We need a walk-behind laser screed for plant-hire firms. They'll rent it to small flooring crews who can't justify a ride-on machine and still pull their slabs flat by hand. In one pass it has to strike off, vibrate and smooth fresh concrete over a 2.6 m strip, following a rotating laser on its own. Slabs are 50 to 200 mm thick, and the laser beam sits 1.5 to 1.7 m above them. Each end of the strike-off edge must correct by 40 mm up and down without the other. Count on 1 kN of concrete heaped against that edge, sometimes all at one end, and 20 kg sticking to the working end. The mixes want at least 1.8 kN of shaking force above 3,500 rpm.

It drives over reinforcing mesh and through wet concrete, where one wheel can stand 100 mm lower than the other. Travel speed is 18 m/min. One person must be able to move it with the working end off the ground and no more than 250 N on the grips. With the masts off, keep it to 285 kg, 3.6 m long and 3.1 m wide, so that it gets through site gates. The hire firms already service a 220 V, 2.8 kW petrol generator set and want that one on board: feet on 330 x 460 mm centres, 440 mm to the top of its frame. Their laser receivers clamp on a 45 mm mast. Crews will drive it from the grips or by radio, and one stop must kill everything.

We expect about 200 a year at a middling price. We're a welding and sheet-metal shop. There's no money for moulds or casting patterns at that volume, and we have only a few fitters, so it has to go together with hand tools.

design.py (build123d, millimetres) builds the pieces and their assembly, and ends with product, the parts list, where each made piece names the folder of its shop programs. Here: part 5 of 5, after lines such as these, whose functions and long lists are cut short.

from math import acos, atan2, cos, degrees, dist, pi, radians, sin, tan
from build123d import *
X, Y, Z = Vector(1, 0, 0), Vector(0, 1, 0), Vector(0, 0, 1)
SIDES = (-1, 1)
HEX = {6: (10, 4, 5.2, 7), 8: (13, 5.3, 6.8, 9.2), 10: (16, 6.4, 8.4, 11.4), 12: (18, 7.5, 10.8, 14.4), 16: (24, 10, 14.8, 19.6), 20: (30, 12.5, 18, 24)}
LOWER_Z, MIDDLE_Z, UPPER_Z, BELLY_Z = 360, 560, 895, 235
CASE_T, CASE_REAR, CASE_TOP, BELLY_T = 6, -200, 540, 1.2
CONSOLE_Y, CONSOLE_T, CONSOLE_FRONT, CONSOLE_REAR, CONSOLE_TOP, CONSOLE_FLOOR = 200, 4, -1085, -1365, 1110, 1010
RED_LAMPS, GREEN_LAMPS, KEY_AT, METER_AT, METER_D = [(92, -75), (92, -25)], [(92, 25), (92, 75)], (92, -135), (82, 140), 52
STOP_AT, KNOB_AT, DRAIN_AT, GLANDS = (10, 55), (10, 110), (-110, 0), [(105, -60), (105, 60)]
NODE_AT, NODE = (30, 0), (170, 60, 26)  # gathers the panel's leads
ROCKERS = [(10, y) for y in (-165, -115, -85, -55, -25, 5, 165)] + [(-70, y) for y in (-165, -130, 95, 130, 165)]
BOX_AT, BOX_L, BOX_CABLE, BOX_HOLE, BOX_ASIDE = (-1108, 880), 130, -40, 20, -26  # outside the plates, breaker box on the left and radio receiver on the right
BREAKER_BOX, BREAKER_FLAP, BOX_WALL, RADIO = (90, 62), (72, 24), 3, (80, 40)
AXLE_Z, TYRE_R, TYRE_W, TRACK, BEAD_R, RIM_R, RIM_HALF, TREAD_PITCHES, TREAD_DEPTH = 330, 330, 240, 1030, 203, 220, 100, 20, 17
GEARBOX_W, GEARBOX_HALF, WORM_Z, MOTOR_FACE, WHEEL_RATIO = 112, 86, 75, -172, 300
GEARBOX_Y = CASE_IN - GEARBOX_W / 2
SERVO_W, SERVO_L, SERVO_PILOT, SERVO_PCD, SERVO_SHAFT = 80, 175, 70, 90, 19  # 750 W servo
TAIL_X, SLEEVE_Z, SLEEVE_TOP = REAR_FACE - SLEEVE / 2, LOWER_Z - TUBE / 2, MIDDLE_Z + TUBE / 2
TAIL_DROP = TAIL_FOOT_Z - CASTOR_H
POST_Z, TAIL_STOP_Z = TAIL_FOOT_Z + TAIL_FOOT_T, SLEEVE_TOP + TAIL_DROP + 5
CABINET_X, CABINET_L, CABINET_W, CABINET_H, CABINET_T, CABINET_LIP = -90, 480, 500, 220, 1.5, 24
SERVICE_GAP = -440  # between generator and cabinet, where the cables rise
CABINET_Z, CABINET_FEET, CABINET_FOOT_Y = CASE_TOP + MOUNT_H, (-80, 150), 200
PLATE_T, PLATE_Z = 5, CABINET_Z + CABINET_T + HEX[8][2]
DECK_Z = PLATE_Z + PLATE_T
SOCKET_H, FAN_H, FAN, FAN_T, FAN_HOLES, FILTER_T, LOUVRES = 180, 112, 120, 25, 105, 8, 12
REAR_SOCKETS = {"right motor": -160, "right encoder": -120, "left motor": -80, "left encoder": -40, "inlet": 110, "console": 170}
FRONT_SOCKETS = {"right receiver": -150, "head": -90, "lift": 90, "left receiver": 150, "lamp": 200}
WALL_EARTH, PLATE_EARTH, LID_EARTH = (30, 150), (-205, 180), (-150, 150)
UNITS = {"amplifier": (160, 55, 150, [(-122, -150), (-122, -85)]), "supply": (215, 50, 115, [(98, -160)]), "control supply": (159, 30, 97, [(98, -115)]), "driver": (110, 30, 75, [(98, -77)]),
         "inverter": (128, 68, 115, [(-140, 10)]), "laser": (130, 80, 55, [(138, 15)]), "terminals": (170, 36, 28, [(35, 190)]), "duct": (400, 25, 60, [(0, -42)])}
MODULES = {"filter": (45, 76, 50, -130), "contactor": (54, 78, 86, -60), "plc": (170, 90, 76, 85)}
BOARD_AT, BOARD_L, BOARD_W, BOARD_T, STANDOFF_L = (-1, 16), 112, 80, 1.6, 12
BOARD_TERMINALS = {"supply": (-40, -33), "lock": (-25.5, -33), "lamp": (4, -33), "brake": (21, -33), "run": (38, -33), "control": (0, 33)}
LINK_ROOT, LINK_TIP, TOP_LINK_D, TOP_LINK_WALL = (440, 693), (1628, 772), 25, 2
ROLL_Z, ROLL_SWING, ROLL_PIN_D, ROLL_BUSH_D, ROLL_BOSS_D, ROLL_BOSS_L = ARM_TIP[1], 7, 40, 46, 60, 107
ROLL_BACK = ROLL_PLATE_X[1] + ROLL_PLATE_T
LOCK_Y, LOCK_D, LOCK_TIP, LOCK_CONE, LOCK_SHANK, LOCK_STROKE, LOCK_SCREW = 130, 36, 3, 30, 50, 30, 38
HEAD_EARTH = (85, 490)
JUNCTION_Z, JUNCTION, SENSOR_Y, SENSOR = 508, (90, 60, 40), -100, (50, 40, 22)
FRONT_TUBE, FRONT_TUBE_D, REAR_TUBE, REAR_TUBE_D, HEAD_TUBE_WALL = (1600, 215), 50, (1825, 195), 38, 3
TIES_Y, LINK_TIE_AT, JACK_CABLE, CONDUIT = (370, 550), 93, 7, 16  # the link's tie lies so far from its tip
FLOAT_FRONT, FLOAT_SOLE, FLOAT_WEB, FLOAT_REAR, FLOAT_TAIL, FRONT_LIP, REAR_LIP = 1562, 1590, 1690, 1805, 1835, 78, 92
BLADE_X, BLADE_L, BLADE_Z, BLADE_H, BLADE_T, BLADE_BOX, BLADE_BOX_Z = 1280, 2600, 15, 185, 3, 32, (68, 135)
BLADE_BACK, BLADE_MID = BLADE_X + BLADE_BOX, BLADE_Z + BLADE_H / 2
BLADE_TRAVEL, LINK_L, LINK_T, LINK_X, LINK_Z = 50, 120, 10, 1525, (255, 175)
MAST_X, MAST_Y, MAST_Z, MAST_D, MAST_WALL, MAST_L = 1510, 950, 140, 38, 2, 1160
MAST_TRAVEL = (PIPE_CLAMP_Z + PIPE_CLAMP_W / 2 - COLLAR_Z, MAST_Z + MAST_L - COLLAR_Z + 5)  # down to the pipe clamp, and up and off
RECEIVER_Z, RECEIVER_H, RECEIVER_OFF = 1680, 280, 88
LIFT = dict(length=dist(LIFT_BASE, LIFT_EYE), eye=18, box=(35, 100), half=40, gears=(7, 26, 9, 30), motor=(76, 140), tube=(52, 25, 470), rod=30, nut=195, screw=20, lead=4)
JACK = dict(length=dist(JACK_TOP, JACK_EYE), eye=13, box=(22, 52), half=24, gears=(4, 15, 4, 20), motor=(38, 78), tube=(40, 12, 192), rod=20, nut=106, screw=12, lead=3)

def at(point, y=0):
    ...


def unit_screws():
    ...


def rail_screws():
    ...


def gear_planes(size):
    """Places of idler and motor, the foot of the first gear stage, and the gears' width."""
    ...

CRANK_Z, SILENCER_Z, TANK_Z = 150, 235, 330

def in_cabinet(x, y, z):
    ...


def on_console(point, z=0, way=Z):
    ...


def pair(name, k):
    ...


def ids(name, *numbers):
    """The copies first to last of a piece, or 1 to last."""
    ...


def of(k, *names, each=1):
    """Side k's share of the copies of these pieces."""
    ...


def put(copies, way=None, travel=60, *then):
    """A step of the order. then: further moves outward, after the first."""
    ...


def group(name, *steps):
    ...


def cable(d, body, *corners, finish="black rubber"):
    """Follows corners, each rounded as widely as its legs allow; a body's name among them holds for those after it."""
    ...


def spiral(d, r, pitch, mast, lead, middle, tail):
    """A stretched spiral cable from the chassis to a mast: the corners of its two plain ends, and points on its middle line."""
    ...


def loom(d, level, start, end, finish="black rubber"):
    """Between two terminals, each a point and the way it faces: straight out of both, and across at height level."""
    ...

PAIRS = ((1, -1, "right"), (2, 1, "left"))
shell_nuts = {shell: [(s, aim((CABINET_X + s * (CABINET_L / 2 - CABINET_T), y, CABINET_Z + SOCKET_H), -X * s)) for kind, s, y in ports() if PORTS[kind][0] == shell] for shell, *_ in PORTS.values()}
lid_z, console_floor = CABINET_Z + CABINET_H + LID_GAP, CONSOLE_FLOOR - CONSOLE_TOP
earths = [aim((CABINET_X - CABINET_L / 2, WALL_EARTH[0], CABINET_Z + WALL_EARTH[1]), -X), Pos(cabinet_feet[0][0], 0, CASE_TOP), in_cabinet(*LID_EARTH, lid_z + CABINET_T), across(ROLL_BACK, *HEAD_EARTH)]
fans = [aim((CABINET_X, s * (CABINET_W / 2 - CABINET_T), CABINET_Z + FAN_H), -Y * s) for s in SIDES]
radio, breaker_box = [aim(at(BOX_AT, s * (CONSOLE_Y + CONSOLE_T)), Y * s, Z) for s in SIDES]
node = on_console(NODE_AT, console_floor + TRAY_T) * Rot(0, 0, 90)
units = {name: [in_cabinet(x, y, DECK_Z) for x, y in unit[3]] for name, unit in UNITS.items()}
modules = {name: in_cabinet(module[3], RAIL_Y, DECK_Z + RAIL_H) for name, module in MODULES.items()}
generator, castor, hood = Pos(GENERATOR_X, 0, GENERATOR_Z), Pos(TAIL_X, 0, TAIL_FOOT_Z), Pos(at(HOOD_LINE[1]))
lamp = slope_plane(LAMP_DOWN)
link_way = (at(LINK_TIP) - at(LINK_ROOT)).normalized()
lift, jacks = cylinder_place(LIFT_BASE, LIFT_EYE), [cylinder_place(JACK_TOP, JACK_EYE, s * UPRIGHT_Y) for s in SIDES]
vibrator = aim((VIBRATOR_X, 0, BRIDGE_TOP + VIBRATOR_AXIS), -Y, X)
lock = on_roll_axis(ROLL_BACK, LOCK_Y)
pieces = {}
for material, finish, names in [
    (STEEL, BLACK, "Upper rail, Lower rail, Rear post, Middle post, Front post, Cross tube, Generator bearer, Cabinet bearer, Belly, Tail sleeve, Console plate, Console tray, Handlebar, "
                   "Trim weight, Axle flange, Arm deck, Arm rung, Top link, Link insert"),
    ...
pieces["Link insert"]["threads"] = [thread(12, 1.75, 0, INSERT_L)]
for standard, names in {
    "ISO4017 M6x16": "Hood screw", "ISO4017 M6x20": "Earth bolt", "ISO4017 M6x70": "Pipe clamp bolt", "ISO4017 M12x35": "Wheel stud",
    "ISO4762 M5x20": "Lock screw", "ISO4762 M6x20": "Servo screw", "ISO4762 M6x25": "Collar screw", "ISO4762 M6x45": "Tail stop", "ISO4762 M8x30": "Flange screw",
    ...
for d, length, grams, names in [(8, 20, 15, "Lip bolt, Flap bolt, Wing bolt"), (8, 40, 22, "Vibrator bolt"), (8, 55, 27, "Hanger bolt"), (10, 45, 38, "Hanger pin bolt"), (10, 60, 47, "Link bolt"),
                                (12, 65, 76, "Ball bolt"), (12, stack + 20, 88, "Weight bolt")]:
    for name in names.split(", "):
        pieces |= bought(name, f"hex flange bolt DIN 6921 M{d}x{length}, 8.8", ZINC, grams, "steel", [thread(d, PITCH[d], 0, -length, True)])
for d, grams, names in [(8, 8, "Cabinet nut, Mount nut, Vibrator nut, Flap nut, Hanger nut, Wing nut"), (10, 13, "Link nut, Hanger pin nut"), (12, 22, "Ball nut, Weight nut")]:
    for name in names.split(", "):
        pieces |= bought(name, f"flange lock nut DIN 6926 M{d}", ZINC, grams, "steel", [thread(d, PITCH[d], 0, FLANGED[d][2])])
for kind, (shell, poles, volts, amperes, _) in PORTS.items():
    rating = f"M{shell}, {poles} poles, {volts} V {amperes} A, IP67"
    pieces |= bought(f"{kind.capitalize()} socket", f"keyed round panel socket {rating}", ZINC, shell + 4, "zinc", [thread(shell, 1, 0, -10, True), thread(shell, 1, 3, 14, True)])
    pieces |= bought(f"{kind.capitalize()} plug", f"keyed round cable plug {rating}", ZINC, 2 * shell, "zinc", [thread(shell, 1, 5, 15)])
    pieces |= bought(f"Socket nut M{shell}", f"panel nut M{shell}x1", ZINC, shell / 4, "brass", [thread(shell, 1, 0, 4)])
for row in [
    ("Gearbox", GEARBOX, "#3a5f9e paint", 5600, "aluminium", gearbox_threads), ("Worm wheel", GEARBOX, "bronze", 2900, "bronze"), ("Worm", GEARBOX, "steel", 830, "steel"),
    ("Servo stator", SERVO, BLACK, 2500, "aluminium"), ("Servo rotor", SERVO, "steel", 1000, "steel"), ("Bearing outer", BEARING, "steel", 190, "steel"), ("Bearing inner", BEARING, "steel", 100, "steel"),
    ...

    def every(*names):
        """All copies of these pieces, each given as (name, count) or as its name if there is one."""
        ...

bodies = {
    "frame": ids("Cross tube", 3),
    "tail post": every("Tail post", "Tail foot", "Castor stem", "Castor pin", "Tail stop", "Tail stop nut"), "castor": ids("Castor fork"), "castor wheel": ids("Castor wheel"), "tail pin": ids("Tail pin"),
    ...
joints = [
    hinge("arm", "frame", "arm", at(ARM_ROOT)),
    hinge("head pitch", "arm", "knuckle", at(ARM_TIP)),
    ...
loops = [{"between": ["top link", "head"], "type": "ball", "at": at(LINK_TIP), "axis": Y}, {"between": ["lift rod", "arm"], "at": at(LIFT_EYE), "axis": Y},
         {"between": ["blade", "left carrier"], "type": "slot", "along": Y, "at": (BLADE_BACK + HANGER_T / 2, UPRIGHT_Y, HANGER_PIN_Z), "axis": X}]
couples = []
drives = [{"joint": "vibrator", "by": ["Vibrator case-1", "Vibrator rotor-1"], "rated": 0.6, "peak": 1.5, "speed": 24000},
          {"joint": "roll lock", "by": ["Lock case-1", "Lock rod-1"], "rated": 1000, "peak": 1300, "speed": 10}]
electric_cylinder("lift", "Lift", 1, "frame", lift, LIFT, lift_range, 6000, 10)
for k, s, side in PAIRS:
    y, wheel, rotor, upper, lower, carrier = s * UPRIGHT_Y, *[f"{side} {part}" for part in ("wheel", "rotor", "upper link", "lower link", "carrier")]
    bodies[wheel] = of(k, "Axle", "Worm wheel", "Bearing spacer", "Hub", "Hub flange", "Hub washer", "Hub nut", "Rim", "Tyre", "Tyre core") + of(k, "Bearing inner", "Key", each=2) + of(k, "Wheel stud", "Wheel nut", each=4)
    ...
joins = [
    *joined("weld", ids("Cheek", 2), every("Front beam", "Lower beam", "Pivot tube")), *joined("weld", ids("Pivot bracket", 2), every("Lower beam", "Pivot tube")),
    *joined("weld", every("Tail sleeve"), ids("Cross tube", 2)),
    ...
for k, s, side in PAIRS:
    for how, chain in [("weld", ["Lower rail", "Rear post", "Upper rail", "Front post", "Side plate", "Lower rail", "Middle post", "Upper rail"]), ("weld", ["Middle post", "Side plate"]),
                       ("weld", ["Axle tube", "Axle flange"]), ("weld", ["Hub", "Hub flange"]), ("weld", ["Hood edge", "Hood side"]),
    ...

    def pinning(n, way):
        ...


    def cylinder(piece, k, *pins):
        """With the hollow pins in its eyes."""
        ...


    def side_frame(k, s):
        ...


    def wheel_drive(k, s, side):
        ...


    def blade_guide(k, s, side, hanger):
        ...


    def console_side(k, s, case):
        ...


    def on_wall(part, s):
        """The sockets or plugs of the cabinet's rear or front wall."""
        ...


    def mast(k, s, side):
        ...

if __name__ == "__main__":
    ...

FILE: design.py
    order = [
        *side_frame(1, -1), put(every(("Cross tube", 3), "Front beam", "Lower beam"), Y), put(ids("Generator bearer", 2), Y),
        *[step for k in (1, 2) for step in (group(f"cabinet bearer {k}", put(of(k, "Cabinet bearer")), put(of(k, "Bearer nut", each=2), -Z)), put(f"@cabinet bearer {k}", Y))], put("Belly-1", Y),
        group("left side frame", *side_frame(2, 1)), put("@left side frame", Y), put(every(("Cheek", 2), ("Pivot bracket", 2)), X), put("Pivot tube-1", Y, 220), put("Tail sleeve-1", -X),
        group("console tray", put("Console tray-1"), put(every(("Console nut", 4), ("Node nut", 2)), -Z, 20)),
        put("Console plate-1", -X), put("@console tray", Y), put("Console plate-2", Y), put("Handlebar-1", Y, 560),
        put(of(1, "Rivet nut", each=3), -Y), put(of(2, "Rivet nut", each=3), Y), put("Arm bush-1", -Y), put("Arm bush-2", Y), put("Grease nipple-1", Z, 20, X * 120),
        put("Earth bolt-2", Z, 400), put("Earth nut-2", -Z, 340), *[step for side in PAIRS for step in wheel_drive(*side)],
        group("tail wheel", put("Tail post-1"), put("Tail foot-1", -Z), put(every("Castor stem", "Castor fork", "Castor wheel"), -Z), put("Castor pin-1", -X)),
        put("@tail wheel", -Z, 430), put("Tail pin-1", -X), put("Tail stop-1", -Y), put("Tail stop nut-1", Y),

        put(ids("Generator mount", 4), Z), put(ids("Generator nut", 4), -Z),
        put(every("Generator frame", "Generator engine", "Generator starter", "Generator tank"), Z, 560), put(ids("Generator nut", 5, 8), Z, 30), put("Mains plug-1", -X, 30),
        group("mounting plate", put("Mounting plate-1"), put(ids("Standoff", 4), -Z),
              put(every(("Servo amplifier", 2), "Power supply", "Control supply", "Lift driver", "Inverter", "Laser controller", "Terminal strip", "Duct", "Rail"), Z),
              put(every(("Unit screw", len(unit_screws() + rail_screws())), "Earth screw"), Z, 160),
              put(every("Mains filter", "Contactor", "Controller"), Z), put("Relay board-1", Z, 150), put(ids("Board screw", 4), Z, 150)),
        group("cabinet", put("Cabinet-1"), *[put(ids("Lid nut", 4)[k - 1::2], -Z, 20, -Y * s * 60, Z * 80) for k, s, _ in PAIRS],
              put("Fan-1", Y, 60, Z * 200), put("Fan-2", -Y, 60, Z * 200),
              *[put(of(k, "Fan filter", "Filter mat"), Y * s) for k, s, _ in PAIRS], put(of(1, "Fan screw", each=4), -Y), put(of(2, "Fan screw", each=4), Y),
              *[step for s in SIDES for step in (put(on_wall("socket", s), X * s),
                                                 put([pair(f"Socket nut M{shell}", n) for shell, nuts in shell_nuts.items() for n, (wall, _) in enumerate(nuts, 1) if wall == s], -X * s, 20, Z * 80))]),
        put(ids("Cabinet mount", 4), Z), put("@cabinet", Z, 400), put(ids("Spacing nut", 4), Z, 230), put("@mounting plate", Z, 400), put(ids("Cabinet nut", 4), Z, 230),
        put("Earth bolt-1", -X), put("Earth nut-1", X, 24, Z * 100), put(ids("Lid spacer", 4), Z),
        group("lid", put("Cabinet lid-1"), put("Lid gasket-1", -Z), put("Earth bolt-3", Z), put("Earth nut-3", -Z)), put("@lid", Z), put(ids("Lid washer", 4), Z), put(ids("Lid screw", 4), Z),
        *[put(on_wall("plug", s), X * s, 30) for s in SIDES],
        put(ids("Gland", 2), -Z), put(ids("Gland nut", 2), Z, 30, -X * 40, Z * 90), put("Panel node-1", Z, 120), put(ids("Node screw", 2), Z, 120),
        *console_side(1, -1, ids("Radio receiver")), *console_side(2, 1, every("Breaker box", "Breaker flap", "Leakage breaker", "Circuit breaker")),
        group("console panel", put("Console panel-1"), put(every(("Rocker", 12), ("Red lamp", 2), ("Green lamp", 2), "Meter", "Key switch", "Stop button", "Speed knob"), Z), put(ids("Control nut", 3), -Z)),
        put("@console panel", Z, 120), put(ids("Console screw", 4), Z), put("Grip-1", -Y, 130), put("Grip-2", Y, 130),
        group("arm", put("Arm side-1"), put(ids("Arm rung", 3), Y), put("Lift lug-1", Y, 150), put("Lift lug-2", Y, 150), put("Arm deck-1", Y), put("Arm side-2", Y), put(ids("Pin keeper", 2), -Y)),
        put("@arm", X, 120), put("Arm pin-1", -Y, 260), put("Arm washer-1", Y), put("Arm nut-1", Y),
        cylinder("Lift", 1, 1, 2), put("@Lift 1", -Plane(lift).x_dir, 46, X * 60, Z * 300), *pinning(1, -Y), put("Link bolt-2", -Y, 65, Z * 80), *pinning(2, -Y)[1:],
        group("head",
              put("Float-1"), *[put(of(k, "Float end"), Y * s) for k, s, _ in PAIRS], *[put(of(k, "Lip nut", each=7), -X * s, 20, Z * 80) for k, s, _ in PAIRS],
              *[step for k, s, side in PAIRS for step in (
                  group(f"{side} bridge", put(of(k, "Bridge")), put(of(k, "Float mount", each=4), Z), put(of(k, "Mount nut", each=4), -Z)), put(f"@{side} bridge", Z, 80))],
              group("vibrator", put("Saddle-1"), put(every("Vibrator case", "Vibrator rotor", ("Vibrator cover", 2)), Z), put(ids("Vibrator bolt", 4), Z), put(ids("Vibrator nut", 4), -Z)),
              put("@vibrator", Z, 80), put(ids("Lip bolt", 7), -X), put(ids("Lip bolt", 8, 14), X),
              put(ids("Flap bar", 2), X), put(ids("Flap", 2), X), put(ids("Flap bolt", 6), X), put(ids("Flap nut", 6), -X, 20),
              group("roll box", put("Rear roll plate-1"), put(ids("Lock nut", 2), -X), put(every("Roll boss", "Lock guide", "Tower floor"), -X, 120), put("Front roll plate-1", -X)),
              group("head frame", put("Right tower-1"), put("@roll box", Y), put("Left tower-1", Y), put(every("Front tube", "Rear tube"), Y, 1000),
                    *[step for k, s, _ in PAIRS for step in (put(of(2 * k - 1, "Upright"), Y * s), put(of(k, "Upright strip"), Y * s), put(of(2 * k, "Upright"), Y * s), put(of(k, "Foot"), -Z))],
                    *[put(of(k, "Front tube plug", "Rear tube plug"), Y * s) for k, s, _ in PAIRS], put("Roll bush-1", -X), put("Roll bush-2", X), put("Lock bush-1", -X, 100),
                    put("Grease nipple-3", Z, 50, -X * 200), put("Earth bolt-4", X), put("Earth nut-4", -X, 30, -Y * 40, -X * 150),
                    group("roll lock", put(every("Lock case", "Lock rod")), put("Lock bolt-1", -X)), put("@roll lock", X, 180), put(ids("Lock screw", 2), X, 90),
                    put(every("Junction box", "Tilt sensor"), X, 90), put(ids("Box screw", 4), X, 90),
                    group("knuckle", put("Knuckle plate-1"), put("Roll pin-1", -X, 170), put(ids("Knuckle web", 2), -X), put("Pivot tube-2", Y, 170), put(every("Stop pin", "Lock seat"), X),
                          put("Arm bush-3", -Y), put("Arm bush-4", Y), put("Grease nipple-2", Z)),
                    put("@knuckle", -X, 200), put("Roll washer-1", X), put("Roll nut-1", X)),
              put("@head frame", Z, 200), put(ids("Mount nut", 9, 16), Z, 30),
              *blade_guide(*PAIRS[0], "Hanger-1"), *blade_guide(*PAIRS[1], "Slotted hanger-1"),
              group("blade", put("Blade-1"), put(ids("Blade spacer", 4), X), put(ids("Wing", 2), -X), put(ids("Wing bolt", 8), -X), put(ids("Wing nut", 8), X)),
              put("@blade", -X), put(ids("Hanger bolt", 4), -X), put(ids("Hanger nut", 4), X, 30)),
        put("@head", X, 500), put("Arm pin-2", -Y, 260), put("Arm washer-2", Y), put("Arm nut-2", Y),
        group("top link", put("Top link-1"), *[step for k, s, _ in PAIRS for step in (put(of(k, "Link insert"), link_way * s), put(of(k, "Jam nut"), link_way * s),
                                                                                      put(of(k, "Rod end", "Rod end ball"), link_way * s))]),
        put("@top link", Z, 300), put(ids("Ball spacer", 4), Z, 300), put(ids("Ball bolt", 2), -Y, 70), put(ids("Ball nut", 2), Y, 30),
        group("hood", put("Hood top-1"), *[step for k, s, _ in PAIRS for step in (put(of(k, "Hood edge"), Y * s), put(of(k, "Hood side"), Y * s))], put("Hatch-1", Z),
              put(ids("Edge plug", 2), -X), put(ids("Edge plug", 3, 4), -Z), *[put(of(k, "Edge trim"), -Y * s, 20, X * 40) for k, s, _ in PAIRS],
              put(every("Lamp", "Lamp lens"), lamp.z_dir), put("Lamp nut-1", -lamp.z_dir)),
        put("@hood", Z, 760), put(of(1, "Hood screw", each=3), -Y), put(of(2, "Hood screw", each=3), Y),
        *[step for k, s, _ in PAIRS for step in (put(of(k, "Rim", "Tyre", "Tyre core"), Y * s, 200), put(of(k, "Wheel nut", each=4), Y * s, 130))],
        *[step for side in PAIRS for step in mast(*side)], put(every(("Tube tie", 4), "Link tie")) | {"in_place": "tied"},
    ]

    # ============================================================ cables
    def wall(name, beyond):
        """On the axis of one of the cabinet's sockets, beyond its wall, and the way back in."""
        s, y = (-1, REAR_SOCKETS[name]) if name in REAR_SOCKETS else (1, FRONT_SOCKETS[name])
        return Vector(CABINET_X + s * (CABINET_L / 2 + beyond), y, CABINET_Z + SOCKET_H), -X * s

    def socket(name):
        return wall(name, -10)

    def plug(name, further=0):
        return wall(name, 55 + further)[0]

    def unit(name, k=1, along=0):
        return (units[name][k - 1] * Pos(along, 0, UNITS[name][2])).position, Z

    def module(name, along=0, aside=0):
        return (modules[name] * Pos(along, aside, MODULES[name][2])).position, Z

    def terminal(name):
        return (in_cabinet(*BOARD_AT, PLATE_Z + STANDOFF_L + BOARD_T) * Pos(*BOARD_TERMINALS[name])).position, Z

    def on_side(s, *corners):
        return [(x, s * y, z) for x, y, z in corners]

    BROWN, RED, GREY, EARTH, ORANGE = "brown plastic", "red plastic", "grey plastic", "#9bbf30 plastic", "#d9701e plastic"
    high, middle, low = CABINET_Z + SOCKET_H, CABINET_Z + SOCKET_H - 30, CABINET_Z + SOCKET_H - 60
    outlet, glands = (generator * Pos(-256, 110, TANK_Z - 52)).position, [on_console(p, console_floor + 8).position for p in GLANDS]
    box_inlet, box_outlet, radio_lead = (breaker_box * Pos(-BOX_L / 2 - 18, BOX_ASIDE, BREAKER_BOX[1] / 2)).position, *[(case * Pos(BOX_CABLE, 0, -18)).position for case in (breaker_box, radio)]
    over_tank, box_x, glands_x, glands_z = UPPER_Z - 32, ROLL_BACK + JUNCTION[2] / 2, ROLL_BACK + JUNCTION[2] + 16, JUNCTION_Z - 12
    on_tube, earth_tips = FRONT_TUBE[1] + (FRONT_TUBE_D + JACK_CABLE) / 2, [(bolt * Pos(0, 0, -20)).position for bolt in earths]
    receiver_lines = [[(545, 80, 730), (660, 200, 795), (910, 450, 1010), (1165, 700, 1255), (1360, 890, 1510)], [(620, 60, 722), (835, 200, 800), (1010, 400, 975), (1190, 600, 1200), (1375, 865, 1520)]]
    lock_lead = (lock * Pos(-40, 0, 60)).position
    panel_devices = [(p, 32) for p in ROCKERS] + [(p, 36) for p in RED_LAMPS + GREEN_LAMPS] + [(METER_AT, 40)] + [(p, 38) for p in (KEY_AT, STOP_AT, KNOB_AT)]
    # Rails; each cable holds its return, and at 220 V its earth
    #   220 V, 10.5 A of the generator's 12.7: generator > mains cable 3 x 2.5 > leakage breaker and C13 breaker in their box > inlet > filter > power supply (2.6 A), control supply (0.6 A), contactor
    #   220 V switched: contactor > both servo amplifiers (2.3 A each) and the inverter (2.7 A), at a power factor of 0.6; the amplifiers give rated torque up to 10 m a minute, and less above
    #   24 V 31 A, power: power supply > contactor > 20 A fuse > lift driver (10 A, limit 13 A); 20 A fuse > laser controller (2 x 4.2 A) and relay board (5 A fuse: lock 1.3 A, lamp 0.8 A, brakes 1 A)
    #   24 V 6 A, control: control supply > 4 A fuse > controller, fans, panel node, radio receiver, tilt sensor, the contactor's coil
    #   the key, the stop button and the radio's stop relay lie in series with the contactor's coil: each cuts all seven drives and the brakes' current, so that the brakes fall in; the screws hold
    #   earth: generator > mains cable > bolt in the cabinet's wall > mounting plate, a strap to the lid, and one past the rubber mounts > bolt in the chassis;
    #     by the head conduit > junction box > bolt in the head frame, and by the vibrator's cable > vibrator and float; the paint is masked at each
    # Loads
    #   wheel servos: amplifiers 1 and 2, their brakes: a relay of the board > motor cables 4 x 1.5 + 2 x 0.5; encoders: encoder cables > the same amplifiers
    #   lift actuator with its limit switches: lift driver > lift cable 2 x 2.5; work lamp: a relay of the board > lamp cable
    #   vibrator: inverter, started by a relay of the board, only with the head down, and with 38 to 52 Hz skipped, where the float swings in itself
    #   blade actuators: laser controller; roll lock: two relays of the board; tilt sensor: controller; these and the vibrator by the head conduit and the junction box
    #   receivers: spiral cables > laser controller; fans, one blowing in and one out: terminal strip
    #   rockers, knob, lamps, meter and radio receiver: panel node > console cable, 7 cores (24 V, return, CAN pair, screen, stop loop out and back) > controller and contactor
    cables = [
        # inside the cabinet
        loom(6, high, socket("inlet"), module("filter", -10, -14), BROWN), loom(4, middle, module("filter", -10, 14), module("contactor", -18, -14), BROWN),
        cable(4, "frame", socket("inlet")[0], socket("inlet")[0] + X * 45, earth_tips[0] + X * 45, earth_tips[0], finish=EARTH),
        loom(4, CABINET_Z + WALL_EARTH[1], (earth_tips[0], X), (in_cabinet(*PLATE_EARTH, DECK_Z + 3).position, Z), EARTH), loom(4, CABINET_Z + WALL_EARTH[1], (earth_tips[0], X), (earth_tips[2], -Z), EARTH),
        cable(5, "frame", earths[0].position - X * 4, earths[0].position - X * 40, (earths[0].position.X - 40, 0, CASE_TOP - 65), earth_tips[1] - Z * 45, earth_tips[1], finish=EARTH),
        *[loom(5, high, module("filter", 10, 14), load, BROWN) for load in (unit("supply", 1, -84), unit("control supply", 1, -60))],
        *[loom(5, high, module("contactor", -18, 14), load, BROWN) for load in (unit("amplifier", 1, 64), unit("amplifier", 2, 64), unit("inverter", 1, 46))],
        loom(6, high, unit("supply", 1, 84), module("contactor", 18, -14), RED), loom(6, middle, module("contactor", 18, 14), unit("terminals", 1, -72), RED),
        loom(5, middle, unit("terminals", 1, -59), unit("driver", 1, -33), RED), loom(5, middle, unit("terminals", 1, -46), unit("laser", 1, -48), RED),
        loom(4, middle, unit("terminals", 1, -33), terminal("supply"), RED),
        loom(4, middle, unit("control supply", 1, 60), unit("terminals", 1, 72), RED), loom(4, low, unit("terminals", 1, 46), module("plc", 70, 14), RED),
        loom(3, middle, unit("terminals", 1, 33), module("contactor", 0, 14), RED),
        *[loom(3, high + 15, unit("terminals", 1, 7 + 13 * s), ((fan * Pos(0, 0, FAN_T / 2)).position + Z * FAN / 2, Z), RED) for fan, s in zip(fans, SIDES)],
        *[loom(4, high, module("plc", 20 * k - 90, -14), unit("amplifier", k, 32), GREY) for k in (1, 2)],
        loom(5, low, module("plc", -20, -14), terminal("control"), GREY), loom(4, low, module("plc", 70, -14), unit("laser", 1, 0), GREY), loom(3, middle, module("plc", 10, -14), unit("driver", 1, 11), GREY),
        loom(3, middle, terminal("run"), unit("inverter", 1, 18), GREY), loom(6, high, socket("console"), module("plc", -60, 14), GREY),
        loom(3, high, socket("console"), module("contactor", 0, -14), RED),
        *[loom(5, high, socket(f"{side} {line}"), unit("amplifier", k, along), finish) for k, _, side in PAIRS for line, along, finish in (("motor", -16, ORANGE), ("encoder", 0, GREY))],
        *[loom(3, high, socket(f"{side} motor"), terminal("brake"), RED) for _, _, side in PAIRS],
        loom(5, high, socket("head"), unit("inverter", 1, -18), ORANGE), loom(5, high, socket("head"), unit("laser", 1, -16), RED), loom(3, high, socket("head"), terminal("lock"), RED),
        loom(3, high, socket("head"), module("plc", 40, -14), GREY), loom(5, high, socket("lift"), unit("driver", 1, 33), RED), loom(3, high, socket("lamp"), terminal("lamp"), RED),
        *[loom(4, high, socket(f"{side} receiver"), unit("laser", 1, 16 * k), GREY) for k, _, side in PAIRS],
        # generator, breaker box, console, lamp, wheel motors and lift
        cable(10, "frame", outlet, outlet - X * 130, (outlet.X - 130, box_inlet.Y, outlet.Z), box_inlet - Z * 70, box_inlet),
        cable(10, "frame", box_outlet, (box_outlet.X, REAR_SOCKETS["inlet"], box_outlet.Z), (SERVICE_GAP, REAR_SOCKETS["inlet"], box_outlet.Z), plug("inlet", 55), plug("inlet")),
        cable(8, "frame", glands[1], (glands[1].X, glands[1].Y, over_tank), (SERVICE_GAP, REAR_SOCKETS["console"], over_tank), plug("console", 55), plug("console")),
        cable(8, "frame", glands[0], (glands[0].X, glands[0].Y, radio_lead.Z + 50), radio_lead + Y * 70, radio_lead),
        *[loom(3, CONSOLE_FLOOR + 46, (on_console(p, -depth).position, -Z), ((node * Pos(0.45 * p[1], -NODE[1] / 4, NODE[2])).position, Z), GREY) for p, depth in panel_devices],
        *[loom(6, CONSOLE_FLOOR + 50, (gland, Z), ((node * Pos(gland.Y, -NODE[1] / 4, NODE[2])).position, Z), GREY) for gland in glands],
        cable(5, "frame", plug("lamp"), plug("lamp", 95), lamp.origin - lamp.z_dir * 55 + Y * 50, lamp.origin - lamp.z_dir * 55, lamp.origin - lamp.z_dir * 18),
        *[cable(d, "frame", (MOTOR_FACE - SERVO_L - 18, s * GEARBOX_Y + j * 18, AXLE_Z + WORM_Z), (SERVICE_GAP, s * GEARBOX_Y + j * 18, AXLE_Z + WORM_Z),
                plug(f"{side} {line}", 55) - Z * (160 + 30 * j), plug(f"{side} {line}", 55), plug(f"{side} {line}"), finish=finish)
          for _, s, side in PAIRS for line, j, d, finish in (("motor", -1, 10, ORANGE), ("encoder", 1, 7, GREY))],
        cable(8, "frame", plug("lift"), plug("lift", 75), (300, 70, 500), "lift case", *[(lift * Pos(gear_planes(LIFT)[1], 30, LIFT["box"][0] - z)).position for z in (70, 0)]),
        # through the hood's slot to the head
        cable(CONDUIT, "frame", plug("head"), plug("head", 70), (380, -53, 660), (500, -53, 625), "arm", (660, -60, 535), (1000, -50, 570), (1260, -48, 630),
              "head", *[at(LINK_TIP, -(TOP_LINK_D + CONDUIT) / 2) - link_way * (LINK_TIE_AT - 35 * j) for j in SIDES], (1618, -54, 806), (box_x, -30, 790), (box_x, 0, 650), (box_x, 0, JUNCTION_Z + JUNCTION[1] / 2 + 18)),
        *[spiral(4.5, 9, 40, f"{side} mast", [plug(f"{side} receiver"), plug(f"{side} receiver", 80), *on_side(s, (390, 44, 725), (480, 44, 716), start)], on_side(s, *middle),
                 on_side(s, end, (MAST_X - RECEIVER_OFF, MAST_Y, RECEIVER_Z - 75), (MAST_X - RECEIVER_OFF, MAST_Y, RECEIVER_Z - 36)))
          for (_, s, side), (start, *middle, end) in zip(PAIRS, receiver_lines)],
        # on the head
        *[cable(JACK_CABLE, "head", *on_side(s, (glands_x, 28, glands_z), (1800, 28, glands_z), (1800, 230, 280), (FRONT_TUBE[0], 260, on_tube), (FRONT_TUBE[0], 660, on_tube),
                                             (1530, 700, 340), (1500, 700, 610)),
                f"{side} blade case", *[(jacks[k - 1] * Pos(gear_planes(JACK)[1], 0, JACK["box"][0] - z)).position for z in (70, 0)]) for k, s, side in PAIRS],
        cable(8, "head", (glands_x, 0, glands_z), (1800, 0, glands_z), (1805, -340, 490), (1805, -260, 345), *[(vibrator * Pos(x, 72, 0)).position for x in (110, 47)]),
        cable(5, "head", lock_lead, lock_lead + X * 30, (lock_lead.X + 30, lock_lead.Y, JUNCTION_Z + 12), (box_x + 6, lock_lead.Y, JUNCTION_Z + 12), (box_x + 6, JUNCTION[0] / 2, JUNCTION_Z + 12)),
        cable(3, "head", (box_x + 8, JUNCTION[0] / 2, HEAD_EARTH[1]), (box_x + 8, *HEAD_EARTH), (ROLL_BACK + HEX[6][1], *HEAD_EARTH), finish=EARTH),
        cable(5, "head", (ROLL_BACK + 14, SENSOR_Y, ROLL_Z + SENSOR[1] / 2), (ROLL_BACK + 14, SENSOR_Y, JUNCTION_Z), (ROLL_BACK + 14, -JUNCTION[0] / 2, JUNCTION_Z)),
    ]

    product = {
        "name": "JJM-26 walk-behind concrete laser screed",
        "yearly": 200,
        "pieces": pieces, "bodies": bodies, "joins": joins, "joints": joints, "loops": loops, "couples": couples, "drives": drives,
        "stops": [*[{"joint": "head roll", "at": s * ROLL_SWING, "between": ["Stop pin-1", "Front roll plate-1"]} for s in SIDES],
                  *[{"joint": f"{side} mast", "at": MAST_TRAVEL[0], "between": of(k, "Mast collar") + of(2 * k, "Pipe clamp")} for k, _, side in PAIRS],
                  *[{"joint": "breaker flap", "at": angle, "between": ["Breaker flap-1", "Breaker box-1"]} for angle in (0, 90)],
                  {"joint": "tail wheel", "at": -TAIL_DROP, "between": ["Tail stop-1", "Tail sleeve-1"]}, {"joint": "tail wheel", "at": SLEEVE_Z - POST_Z, "between": ["Tail foot-1", "Tail sleeve-1"]}],
        "rolls": {"along": X, "wheels": [["right wheel", "Tyre-1"], ["left wheel", "Tyre-2"]]},
        "tools": [{"on": "Float-1", "at": [FLOAT_WEB, 0, 0], "payload_kg": 20}],  # concrete that clings to the head, an estimate
        "cables": cables, "order": order,
        "show": [
            {"move": {"roll": -300, "vibrator": 2880, "right blade": 4, "left blade": -14}, "seconds": 1.2, "steady": True},
            {"move": {"roll": -600, "vibrator": 5760, "right blade": -14, "left blade": 4}, "seconds": 1.2, "steady": True},
            {"move": {"lift": -70, "head roll": 4, "roll lock": 13, "right blade": -BLADE_TRAVEL, "left blade": -BLADE_TRAVEL}, "seconds": 1.2},
            {"move": {"head roll": 0, "roll lock": LOCK_STROKE}, "seconds": 0.6},
            {"move": {"roll": 0}, "seconds": 1.1},
            {"move": {"lift": 0, "roll lock": 0, "right blade": 0, "left blade": 0}, "seconds": 1.2},
        ],
        "spec": {"size": [3220, 2780, None], "grams": 285000, "volts": 220, "watts": 2800,
                 "loads": [{"on": "Blade-1", "newtons": 1000, "way": X, "at": [BLADE_X, 0, BLADE_MID]}]},  # the heap before the blade, an estimate
    }
